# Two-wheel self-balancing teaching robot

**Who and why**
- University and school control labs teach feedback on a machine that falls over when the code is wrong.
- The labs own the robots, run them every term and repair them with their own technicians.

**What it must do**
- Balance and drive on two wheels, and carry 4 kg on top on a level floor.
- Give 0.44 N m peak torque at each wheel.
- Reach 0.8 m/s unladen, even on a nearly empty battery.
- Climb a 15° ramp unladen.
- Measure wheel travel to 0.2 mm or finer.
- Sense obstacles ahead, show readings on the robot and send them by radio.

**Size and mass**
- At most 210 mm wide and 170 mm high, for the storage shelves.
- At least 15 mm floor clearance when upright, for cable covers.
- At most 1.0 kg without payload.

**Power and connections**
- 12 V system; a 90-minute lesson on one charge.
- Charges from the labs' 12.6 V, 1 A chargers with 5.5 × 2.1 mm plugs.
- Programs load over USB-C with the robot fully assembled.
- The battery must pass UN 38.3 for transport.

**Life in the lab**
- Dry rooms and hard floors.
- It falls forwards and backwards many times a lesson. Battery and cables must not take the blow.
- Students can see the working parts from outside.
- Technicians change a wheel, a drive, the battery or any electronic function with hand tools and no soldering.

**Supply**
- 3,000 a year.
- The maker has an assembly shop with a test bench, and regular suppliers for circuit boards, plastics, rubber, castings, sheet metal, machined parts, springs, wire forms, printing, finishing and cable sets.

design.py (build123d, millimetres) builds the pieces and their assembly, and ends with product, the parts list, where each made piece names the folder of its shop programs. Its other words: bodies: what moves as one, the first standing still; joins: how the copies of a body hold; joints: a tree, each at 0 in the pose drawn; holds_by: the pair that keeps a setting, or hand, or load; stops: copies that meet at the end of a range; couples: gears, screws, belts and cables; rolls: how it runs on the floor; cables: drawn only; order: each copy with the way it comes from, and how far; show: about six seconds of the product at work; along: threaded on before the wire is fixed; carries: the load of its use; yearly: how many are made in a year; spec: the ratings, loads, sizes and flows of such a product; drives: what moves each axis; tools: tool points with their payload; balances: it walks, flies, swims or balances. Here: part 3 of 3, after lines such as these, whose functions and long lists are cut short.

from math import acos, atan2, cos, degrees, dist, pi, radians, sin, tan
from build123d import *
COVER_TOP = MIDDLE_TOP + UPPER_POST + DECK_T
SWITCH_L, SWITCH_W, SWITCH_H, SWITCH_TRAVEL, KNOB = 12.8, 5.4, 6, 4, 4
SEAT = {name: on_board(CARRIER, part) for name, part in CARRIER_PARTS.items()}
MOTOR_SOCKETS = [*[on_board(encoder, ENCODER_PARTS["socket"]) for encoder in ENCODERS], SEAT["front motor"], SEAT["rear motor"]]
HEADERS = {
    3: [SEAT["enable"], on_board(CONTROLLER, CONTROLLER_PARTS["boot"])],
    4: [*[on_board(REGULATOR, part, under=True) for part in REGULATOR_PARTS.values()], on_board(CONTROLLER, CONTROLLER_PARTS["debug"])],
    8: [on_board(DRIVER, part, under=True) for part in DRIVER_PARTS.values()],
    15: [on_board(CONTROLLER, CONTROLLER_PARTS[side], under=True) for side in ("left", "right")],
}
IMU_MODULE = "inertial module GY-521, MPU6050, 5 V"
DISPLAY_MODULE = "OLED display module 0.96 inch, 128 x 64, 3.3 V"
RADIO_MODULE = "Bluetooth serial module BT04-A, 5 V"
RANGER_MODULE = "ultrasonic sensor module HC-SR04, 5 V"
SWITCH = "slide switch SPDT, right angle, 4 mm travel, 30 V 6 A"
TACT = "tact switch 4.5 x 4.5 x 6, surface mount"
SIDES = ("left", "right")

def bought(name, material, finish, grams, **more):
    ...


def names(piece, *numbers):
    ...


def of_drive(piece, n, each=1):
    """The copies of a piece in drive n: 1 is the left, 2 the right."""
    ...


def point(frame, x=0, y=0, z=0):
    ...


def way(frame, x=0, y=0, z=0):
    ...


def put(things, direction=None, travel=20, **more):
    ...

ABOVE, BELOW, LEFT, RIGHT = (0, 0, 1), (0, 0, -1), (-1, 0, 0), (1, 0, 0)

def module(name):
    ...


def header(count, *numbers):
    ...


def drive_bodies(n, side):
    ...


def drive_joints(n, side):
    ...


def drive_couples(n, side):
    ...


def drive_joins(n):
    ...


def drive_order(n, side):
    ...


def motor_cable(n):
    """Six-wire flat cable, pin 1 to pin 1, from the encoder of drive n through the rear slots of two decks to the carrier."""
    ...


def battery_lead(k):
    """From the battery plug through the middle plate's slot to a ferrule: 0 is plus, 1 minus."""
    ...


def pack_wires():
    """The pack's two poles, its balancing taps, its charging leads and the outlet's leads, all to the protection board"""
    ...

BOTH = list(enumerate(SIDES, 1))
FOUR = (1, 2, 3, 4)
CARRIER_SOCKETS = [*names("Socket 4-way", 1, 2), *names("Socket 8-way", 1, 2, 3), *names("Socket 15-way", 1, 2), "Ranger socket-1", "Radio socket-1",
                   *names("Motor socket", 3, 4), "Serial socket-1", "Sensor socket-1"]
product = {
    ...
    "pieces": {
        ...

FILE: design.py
        "Main switch knob": bought(SWITCH, "PA6", "black plastic", 0.1),
        **{f"Header {count}-way bar": bought(f"pin strip 1x{count}, 2.54 mm pitch, tinned", "PBT", "black plastic", 0.02 * count) for count in HEADERS},
        **{f"Header {count}-way pins": bought(f"pin strip 1x{count}, 2.54 mm pitch, tinned", "brass", "tin", 0.04 * count) for count in HEADERS},
        "Boot jumper": bought("jumper link 2.54 mm", "PBT", "black plastic", 0.1),
        "Tact switch": bought(TACT, "PA6", "dark grey plastic", 0.15),
        "Tact switch key": bought(TACT, "PA6", "#3550d8 plastic", 0.03),
        "Regulator capacitor": bought("electrolytic capacitor 220 uF 25 V, 8 x 10.2, surface mount", "aluminium", "aluminium", 0.9),
        "Driver chips": bought("dual H-bridge driver DRV8424P, HTSSOP-28, 33 V, 4 A peak, chops at 2.5 A, with thermal shutdown", "epoxy", "black plastic", 0.12),
        "Driver capacitor": bought("tantalum capacitor 10 uF 25 V, case B", "epoxy", "#e0a848 plastic", 0.05),
        "Inertial board": bought(IMU_MODULE, "FR4", "#1c4a78 plastic", 1),
        "Inertial chips": bought(IMU_MODULE, "epoxy", "black plastic", 0.25),
        "Inertial pins": bought(IMU_MODULE, "brass", "tin", 0.3),
        "Inertial capacitor": bought(IMU_MODULE, "epoxy", "#e0a848 plastic", 0.05),
        "Display board": bought(DISPLAY_MODULE, "FR4", "#1a2440 plastic", 1.6),
        "Display glass": bought(DISPLAY_MODULE, "epoxy", "black plastic", 1.9),
        "Display pins": bought(DISPLAY_MODULE, "brass", "tin", 0.25),
        "Radio board": bought(RADIO_MODULE, "FR4", "#2a7296 plastic", 1.9),
        "Radio chips": bought(RADIO_MODULE, "epoxy", "black plastic", 1.1),
        "Radio pins": bought(RADIO_MODULE, "brass", "tin", 0.25),
        "Radio sleeve": bought(RADIO_MODULE, "PVC", "clear", 0.3),
        "Ranger board": bought(RANGER_MODULE, "FR4", "#1b2a6b plastic", 2.9),
        "Ranger cans": bought(RANGER_MODULE, "aluminium", "aluminium", 4.9),
        "Ranger grilles": bought(RANGER_MODULE, "PA6", "black plastic", 0.7),
    },
    "bodies": {"body": ["Chassis-1"], **drive_bodies(1, "left"), **drive_bodies(2, "right"), "switch knob": ["Main switch knob-1"]},
    "joins": [
        *drive_joins(1), *drive_joins(2),
        ["Battery tape-1", "Chassis-1", "glue"], ["Battery tape-1", "Battery tray-1", "glue"],
        ["Battery lid-1", "Battery tray-1", "weld"],  # ultrasonic
        *[[pad, "Battery lid-1", "glue"] for pad in names("Foam pad", 1, 2)],
        *[[f"Insulating ring-{n}", f"Cell-{n}", "glue"] for n in (1, 2, 3)], *[[f"Insulating sheet-{n}", f"Link strip-{n}", "glue"] for n in (1, 2)],
        *[[fuse, "Protection board-1", "solder"] for fuse in ("Pack fuse-1", "Charging fuse-1")],
        *[[strip, f"Cell-{n}", "weld"] for strip, cells in (("End strip-1", [1]), ("Link strip-2", [1, 2]), ("Link strip-1", [2, 3]), ("End strip-2", [3])) for n in cells],  # spot welds
        *[[part, "Carrier board-1", "solder"] for part in (*CARRIER_SOCKETS, "Terminal clamps-1", "Main switch-1", "Header 3-way pins-1")],
        *[[part, "Controller board-1", "solder"] for part in (*names("Header 15-way pins", 1, 2), "Header 3-way pins-2", "Header 4-way pins-3", "Display socket-1", *names("Tact switch", 1, 2))],
        *[[part, "Regulator board-1", "solder"] for part in (*names("Header 4-way pins", 1, 2), *names("Regulator capacitor", 1, 2))],
        *[[part, "Driver board-1", "solder"] for part in (*names("Header 8-way pins", 1, 2), "Driver chips-1", "Driver capacitor-1")],
        *[[*header(count, n), "press"] for count, places in HEADERS.items() for n in range(1, len(places) + 1)],
        *[[f"Header {count}-way pins-{n}", f"Socket {count}-way-{n}", "press"] for count in (4, 8, 15) for n in (1, 2)],
        *[[f"Motor plug-{n}", f"Motor socket-{n}", "press"] for n in FOUR],
        ["Battery plug-1", "Battery outlet-1", "press"], ["Inertial pins-1", "Socket 8-way-3", "press"],
        ["Display pins-1", "Display socket-1", "press"], ["Radio pins-1", "Radio socket-1", "press"], ["Ranger cans-1", "Ranger socket-1", "press"],
        ["Boot jumper-1", "Header 3-way pins-2", "press"],
    ],
    "joints": [
        *drive_joints(1, "left"), *drive_joints(2, "right"),
        {"name": "main switch", "type": "slide", "on": "body", "moves": "switch knob", "at": point(SEAT["switch"], z=SWITCH_H / 2), "axis": [1, 0, 0],
         "range": [0, SWITCH_TRAVEL], "holds_by": ["Main switch knob-1", "Main switch-1"]},  # off at 0; its own detent holds it
    ],
    "stops": [{"joint": "main switch", "at": end, "between": ["Main switch knob-1", "Main switch-1"]} for end in (0, SWITCH_TRAVEL)],
    "couples": [*drive_couples(1, "left"), *drive_couples(2, "right")],
    "drives": [{"joint": f"{side} wheel", "by": [f"Motor can-{n}", f"Motor armature-{n}"], "rated": 0.098, "peak": 0.44, "speed": 366 * 6, "brake": False} for n, side in BOTH],
    "rolls": {"along": [0, -1, 0], "wheels": [[f"{side} wheel", f"Tyre-{n}"] for n, side in BOTH]},
    "balances": True,
    "tools": [{"on": "Cover-1", "at": [0, 0, COVER_TOP], "payload_kg": 4}],
    "carries": [{"on": ["Cover-1"], "newtons": 40}],

    # Rails. 9 to 12.6 V, 6 A: three cells, pack fuse, protection board, XT30 pair, 1 mm2 lead, terminal block, 6.3 A fuse, main switch; it feeds driver and regulator.
    # Charging, 12.6 V, 1 A: barrel socket, 0.2 mm2 leads, charging fuse, protection board.
    # 5 V, 1.5 A: LM2596 on the regulator board; it feeds controller, inertial module, radio and ranger.
    # 3.3 V, 0.3 A: AMS1117 on the controller board; it feeds the STM32, the display, the encoders and the driver's reference.
    # The driver chops each motor at 2.5 A, blocked or reversed, under the XH plugs' 3 A. Both draw 5 A over two 3 A contacts, 5.3 A at the switch.
    # At that limit a wheel gets 0.47 N m: 2.4 A over the idle current, at 10 mN m/A, through 30:1 at 66 per cent.
    # Right motor: driver channel A (PA8, PB13), rear socket, flat cable wires 1 and 6. Its encoder: wires 2 to 5, to PA0 and PA1.
    # Left motor: driver channel B (PA11, PB14), front socket, flat cable wires 1 and 6. Its encoder: wires 2 to 5, to PB6 and PB7.
    # The driver reports overheating on PB12. The USB bridge works reset and boot by itself, so a program loads with the cover on.
    # Each module's leads are its header pins, which stand in sockets soldered to the carrier or, for the display, to the controller.
    # Through their sockets: inertial module on PB8, PB9 and PB5; ranger on PB0 and PB1; radio on PB10 and PB11; battery divider on PA4.
    # There is no brake, fan or stop button: the main switch cuts the drives, and a link on the front header puts the driver on standby.
    "cables": [*motor_cable(1), *motor_cable(2), battery_lead(0), battery_lead(1), *pack_wires()],
    "order": [
        *drive_order(1, "left"), *drive_order(2, "right"),
        {"group": "cells", "steps": [
            put("Cell-2"), put(names("Cell", 1, 3), ABOVE), put("Insulating ring-2", LEFT), put(names("Insulating ring", 1, 3), RIGHT),
            put(["Link strip-1", "End strip-1"], LEFT), put(["Link strip-2", "End strip-2"], RIGHT), put("Insulating sheet-1", LEFT), put("Insulating sheet-2", RIGHT)]},
        {"group": "protection", "steps": [put("Protection board-1"), put(["Pack fuse-1", "Charging fuse-1"], RIGHT)]},
        {"group": "lid", "steps": [put("Battery lid-1"), put(names("Foam pad", 1, 2), BELOW)]},
        {"group": "battery", "steps": [
            put("Battery tray-1"), put("@cells", ABOVE, 25), put("@protection", ABOVE, 25), put(["Charging socket-1", "Battery outlet-1"], ABOVE), put("@lid", ABOVE)]},
        {"group": "carrier", "steps": [
            put("Carrier board-1"), put(CARRIER_SOCKETS, ABOVE), put(["Terminal housing-1", "Terminal clamps-1", *names("Terminal screw", 1, 2)], ABOVE),
            put(["Main switch-1", "Main switch knob-1"], ABOVE), put(header(3, 1), ABOVE)]},
        {"group": "controller", "steps": [
            put("Controller board-1"), put(names("Tact switch", 1, 2) + names("Tact switch key", 1, 2), ABOVE), put(header(15, 1, 2), BELOW), put(header(3, 2), ABOVE),
            put(header(4, 3), ABOVE), put("Display socket-1", ABOVE), put("Boot jumper-1", ABOVE)]},
        {"group": "regulator", "steps": [put("Regulator board-1"), put(names("Regulator capacitor", 1, 2), ABOVE), put(header(4, 1, 2), BELOW)]},
        {"group": "driver", "steps": [put("Driver board-1"), put(["Driver chips-1", "Driver capacitor-1"], ABOVE), put(header(8, 1, 2), BELOW)]},
        {"group": "middle deck", "steps": [put("Middle plate-1"), put(names("Board standoff", *FOUR), ABOVE), put(names("Board screw", *FOUR), BELOW)]},
        put("Chassis-1"),
        put("@left drive", BELOW), put(of_drive("Bracket screw", 1, 4), ABOVE), put("@right drive", BELOW), put(of_drive("Bracket screw", 2, 4), ABOVE),
        put(names("Lower standoff", *FOUR), ABOVE), put(names("Chassis screw", *FOUR), BELOW),
        put("@left wheel", LEFT, 30), put("Wheel screw-1", LEFT), put("@right wheel", RIGHT, 30), put("Wheel screw-2", RIGHT),
        # The pack overhangs both rear slots and would stop a plug: the motor cables go up through the chassis now, and through the middle plate before it is lowered
        *[put(f"Motor plug-{n}", way(MOTOR_SOCKETS[n - 1], y=-1), 12) for n in (1, 2)],
        put("Battery tape-1", ABOVE), put("@battery", ABOVE, 40),
        put("@middle deck", ABOVE), put(names("Upper standoff", *FOUR), ABOVE),
        put("@carrier", ABOVE, 40), put(names("Board screw", 5, 6, 7, 8), ABOVE),
        *[put(f"Motor plug-{n}", way(MOTOR_SOCKETS[n - 1], y=-1), 12) for n in (3, 4)], put(names("Ferrule", 1, 2), RIGHT, 10),
        put("@controller", ABOVE), put("@regulator", ABOVE), put("@driver", ABOVE), *[put(module(name), ABOVE) for name in ("Inertial", "Display", "Ranger")], put(module("Radio"), LEFT),
        put("Cover-1", ABOVE), put(names("Cover screw", *FOUR), ABOVE),
        put("Battery plug-1", RIGHT, 10),  # nothing outside the pack is live until now
    ],
    "show": [
        {"move": {"main switch": SWITCH_TRAVEL}, "seconds": 0.4},
        {"move": {"roll": 15}, "seconds": 0.4},
        {"move": {"roll": -15}, "seconds": 0.5},
        {"move": {"roll": 220}, "seconds": 1.7},
        {"move": {"roll": -120}, "seconds": 2},
        {"move": {"roll": 0}, "seconds": 1},
    ],
    "spec": {"grams": 930, "size": [188, None, 155],
             "volts": 12, "loads": [{"joint": f"{side} wheel", "newton_metres": 0.44} for side in SIDES]},
}
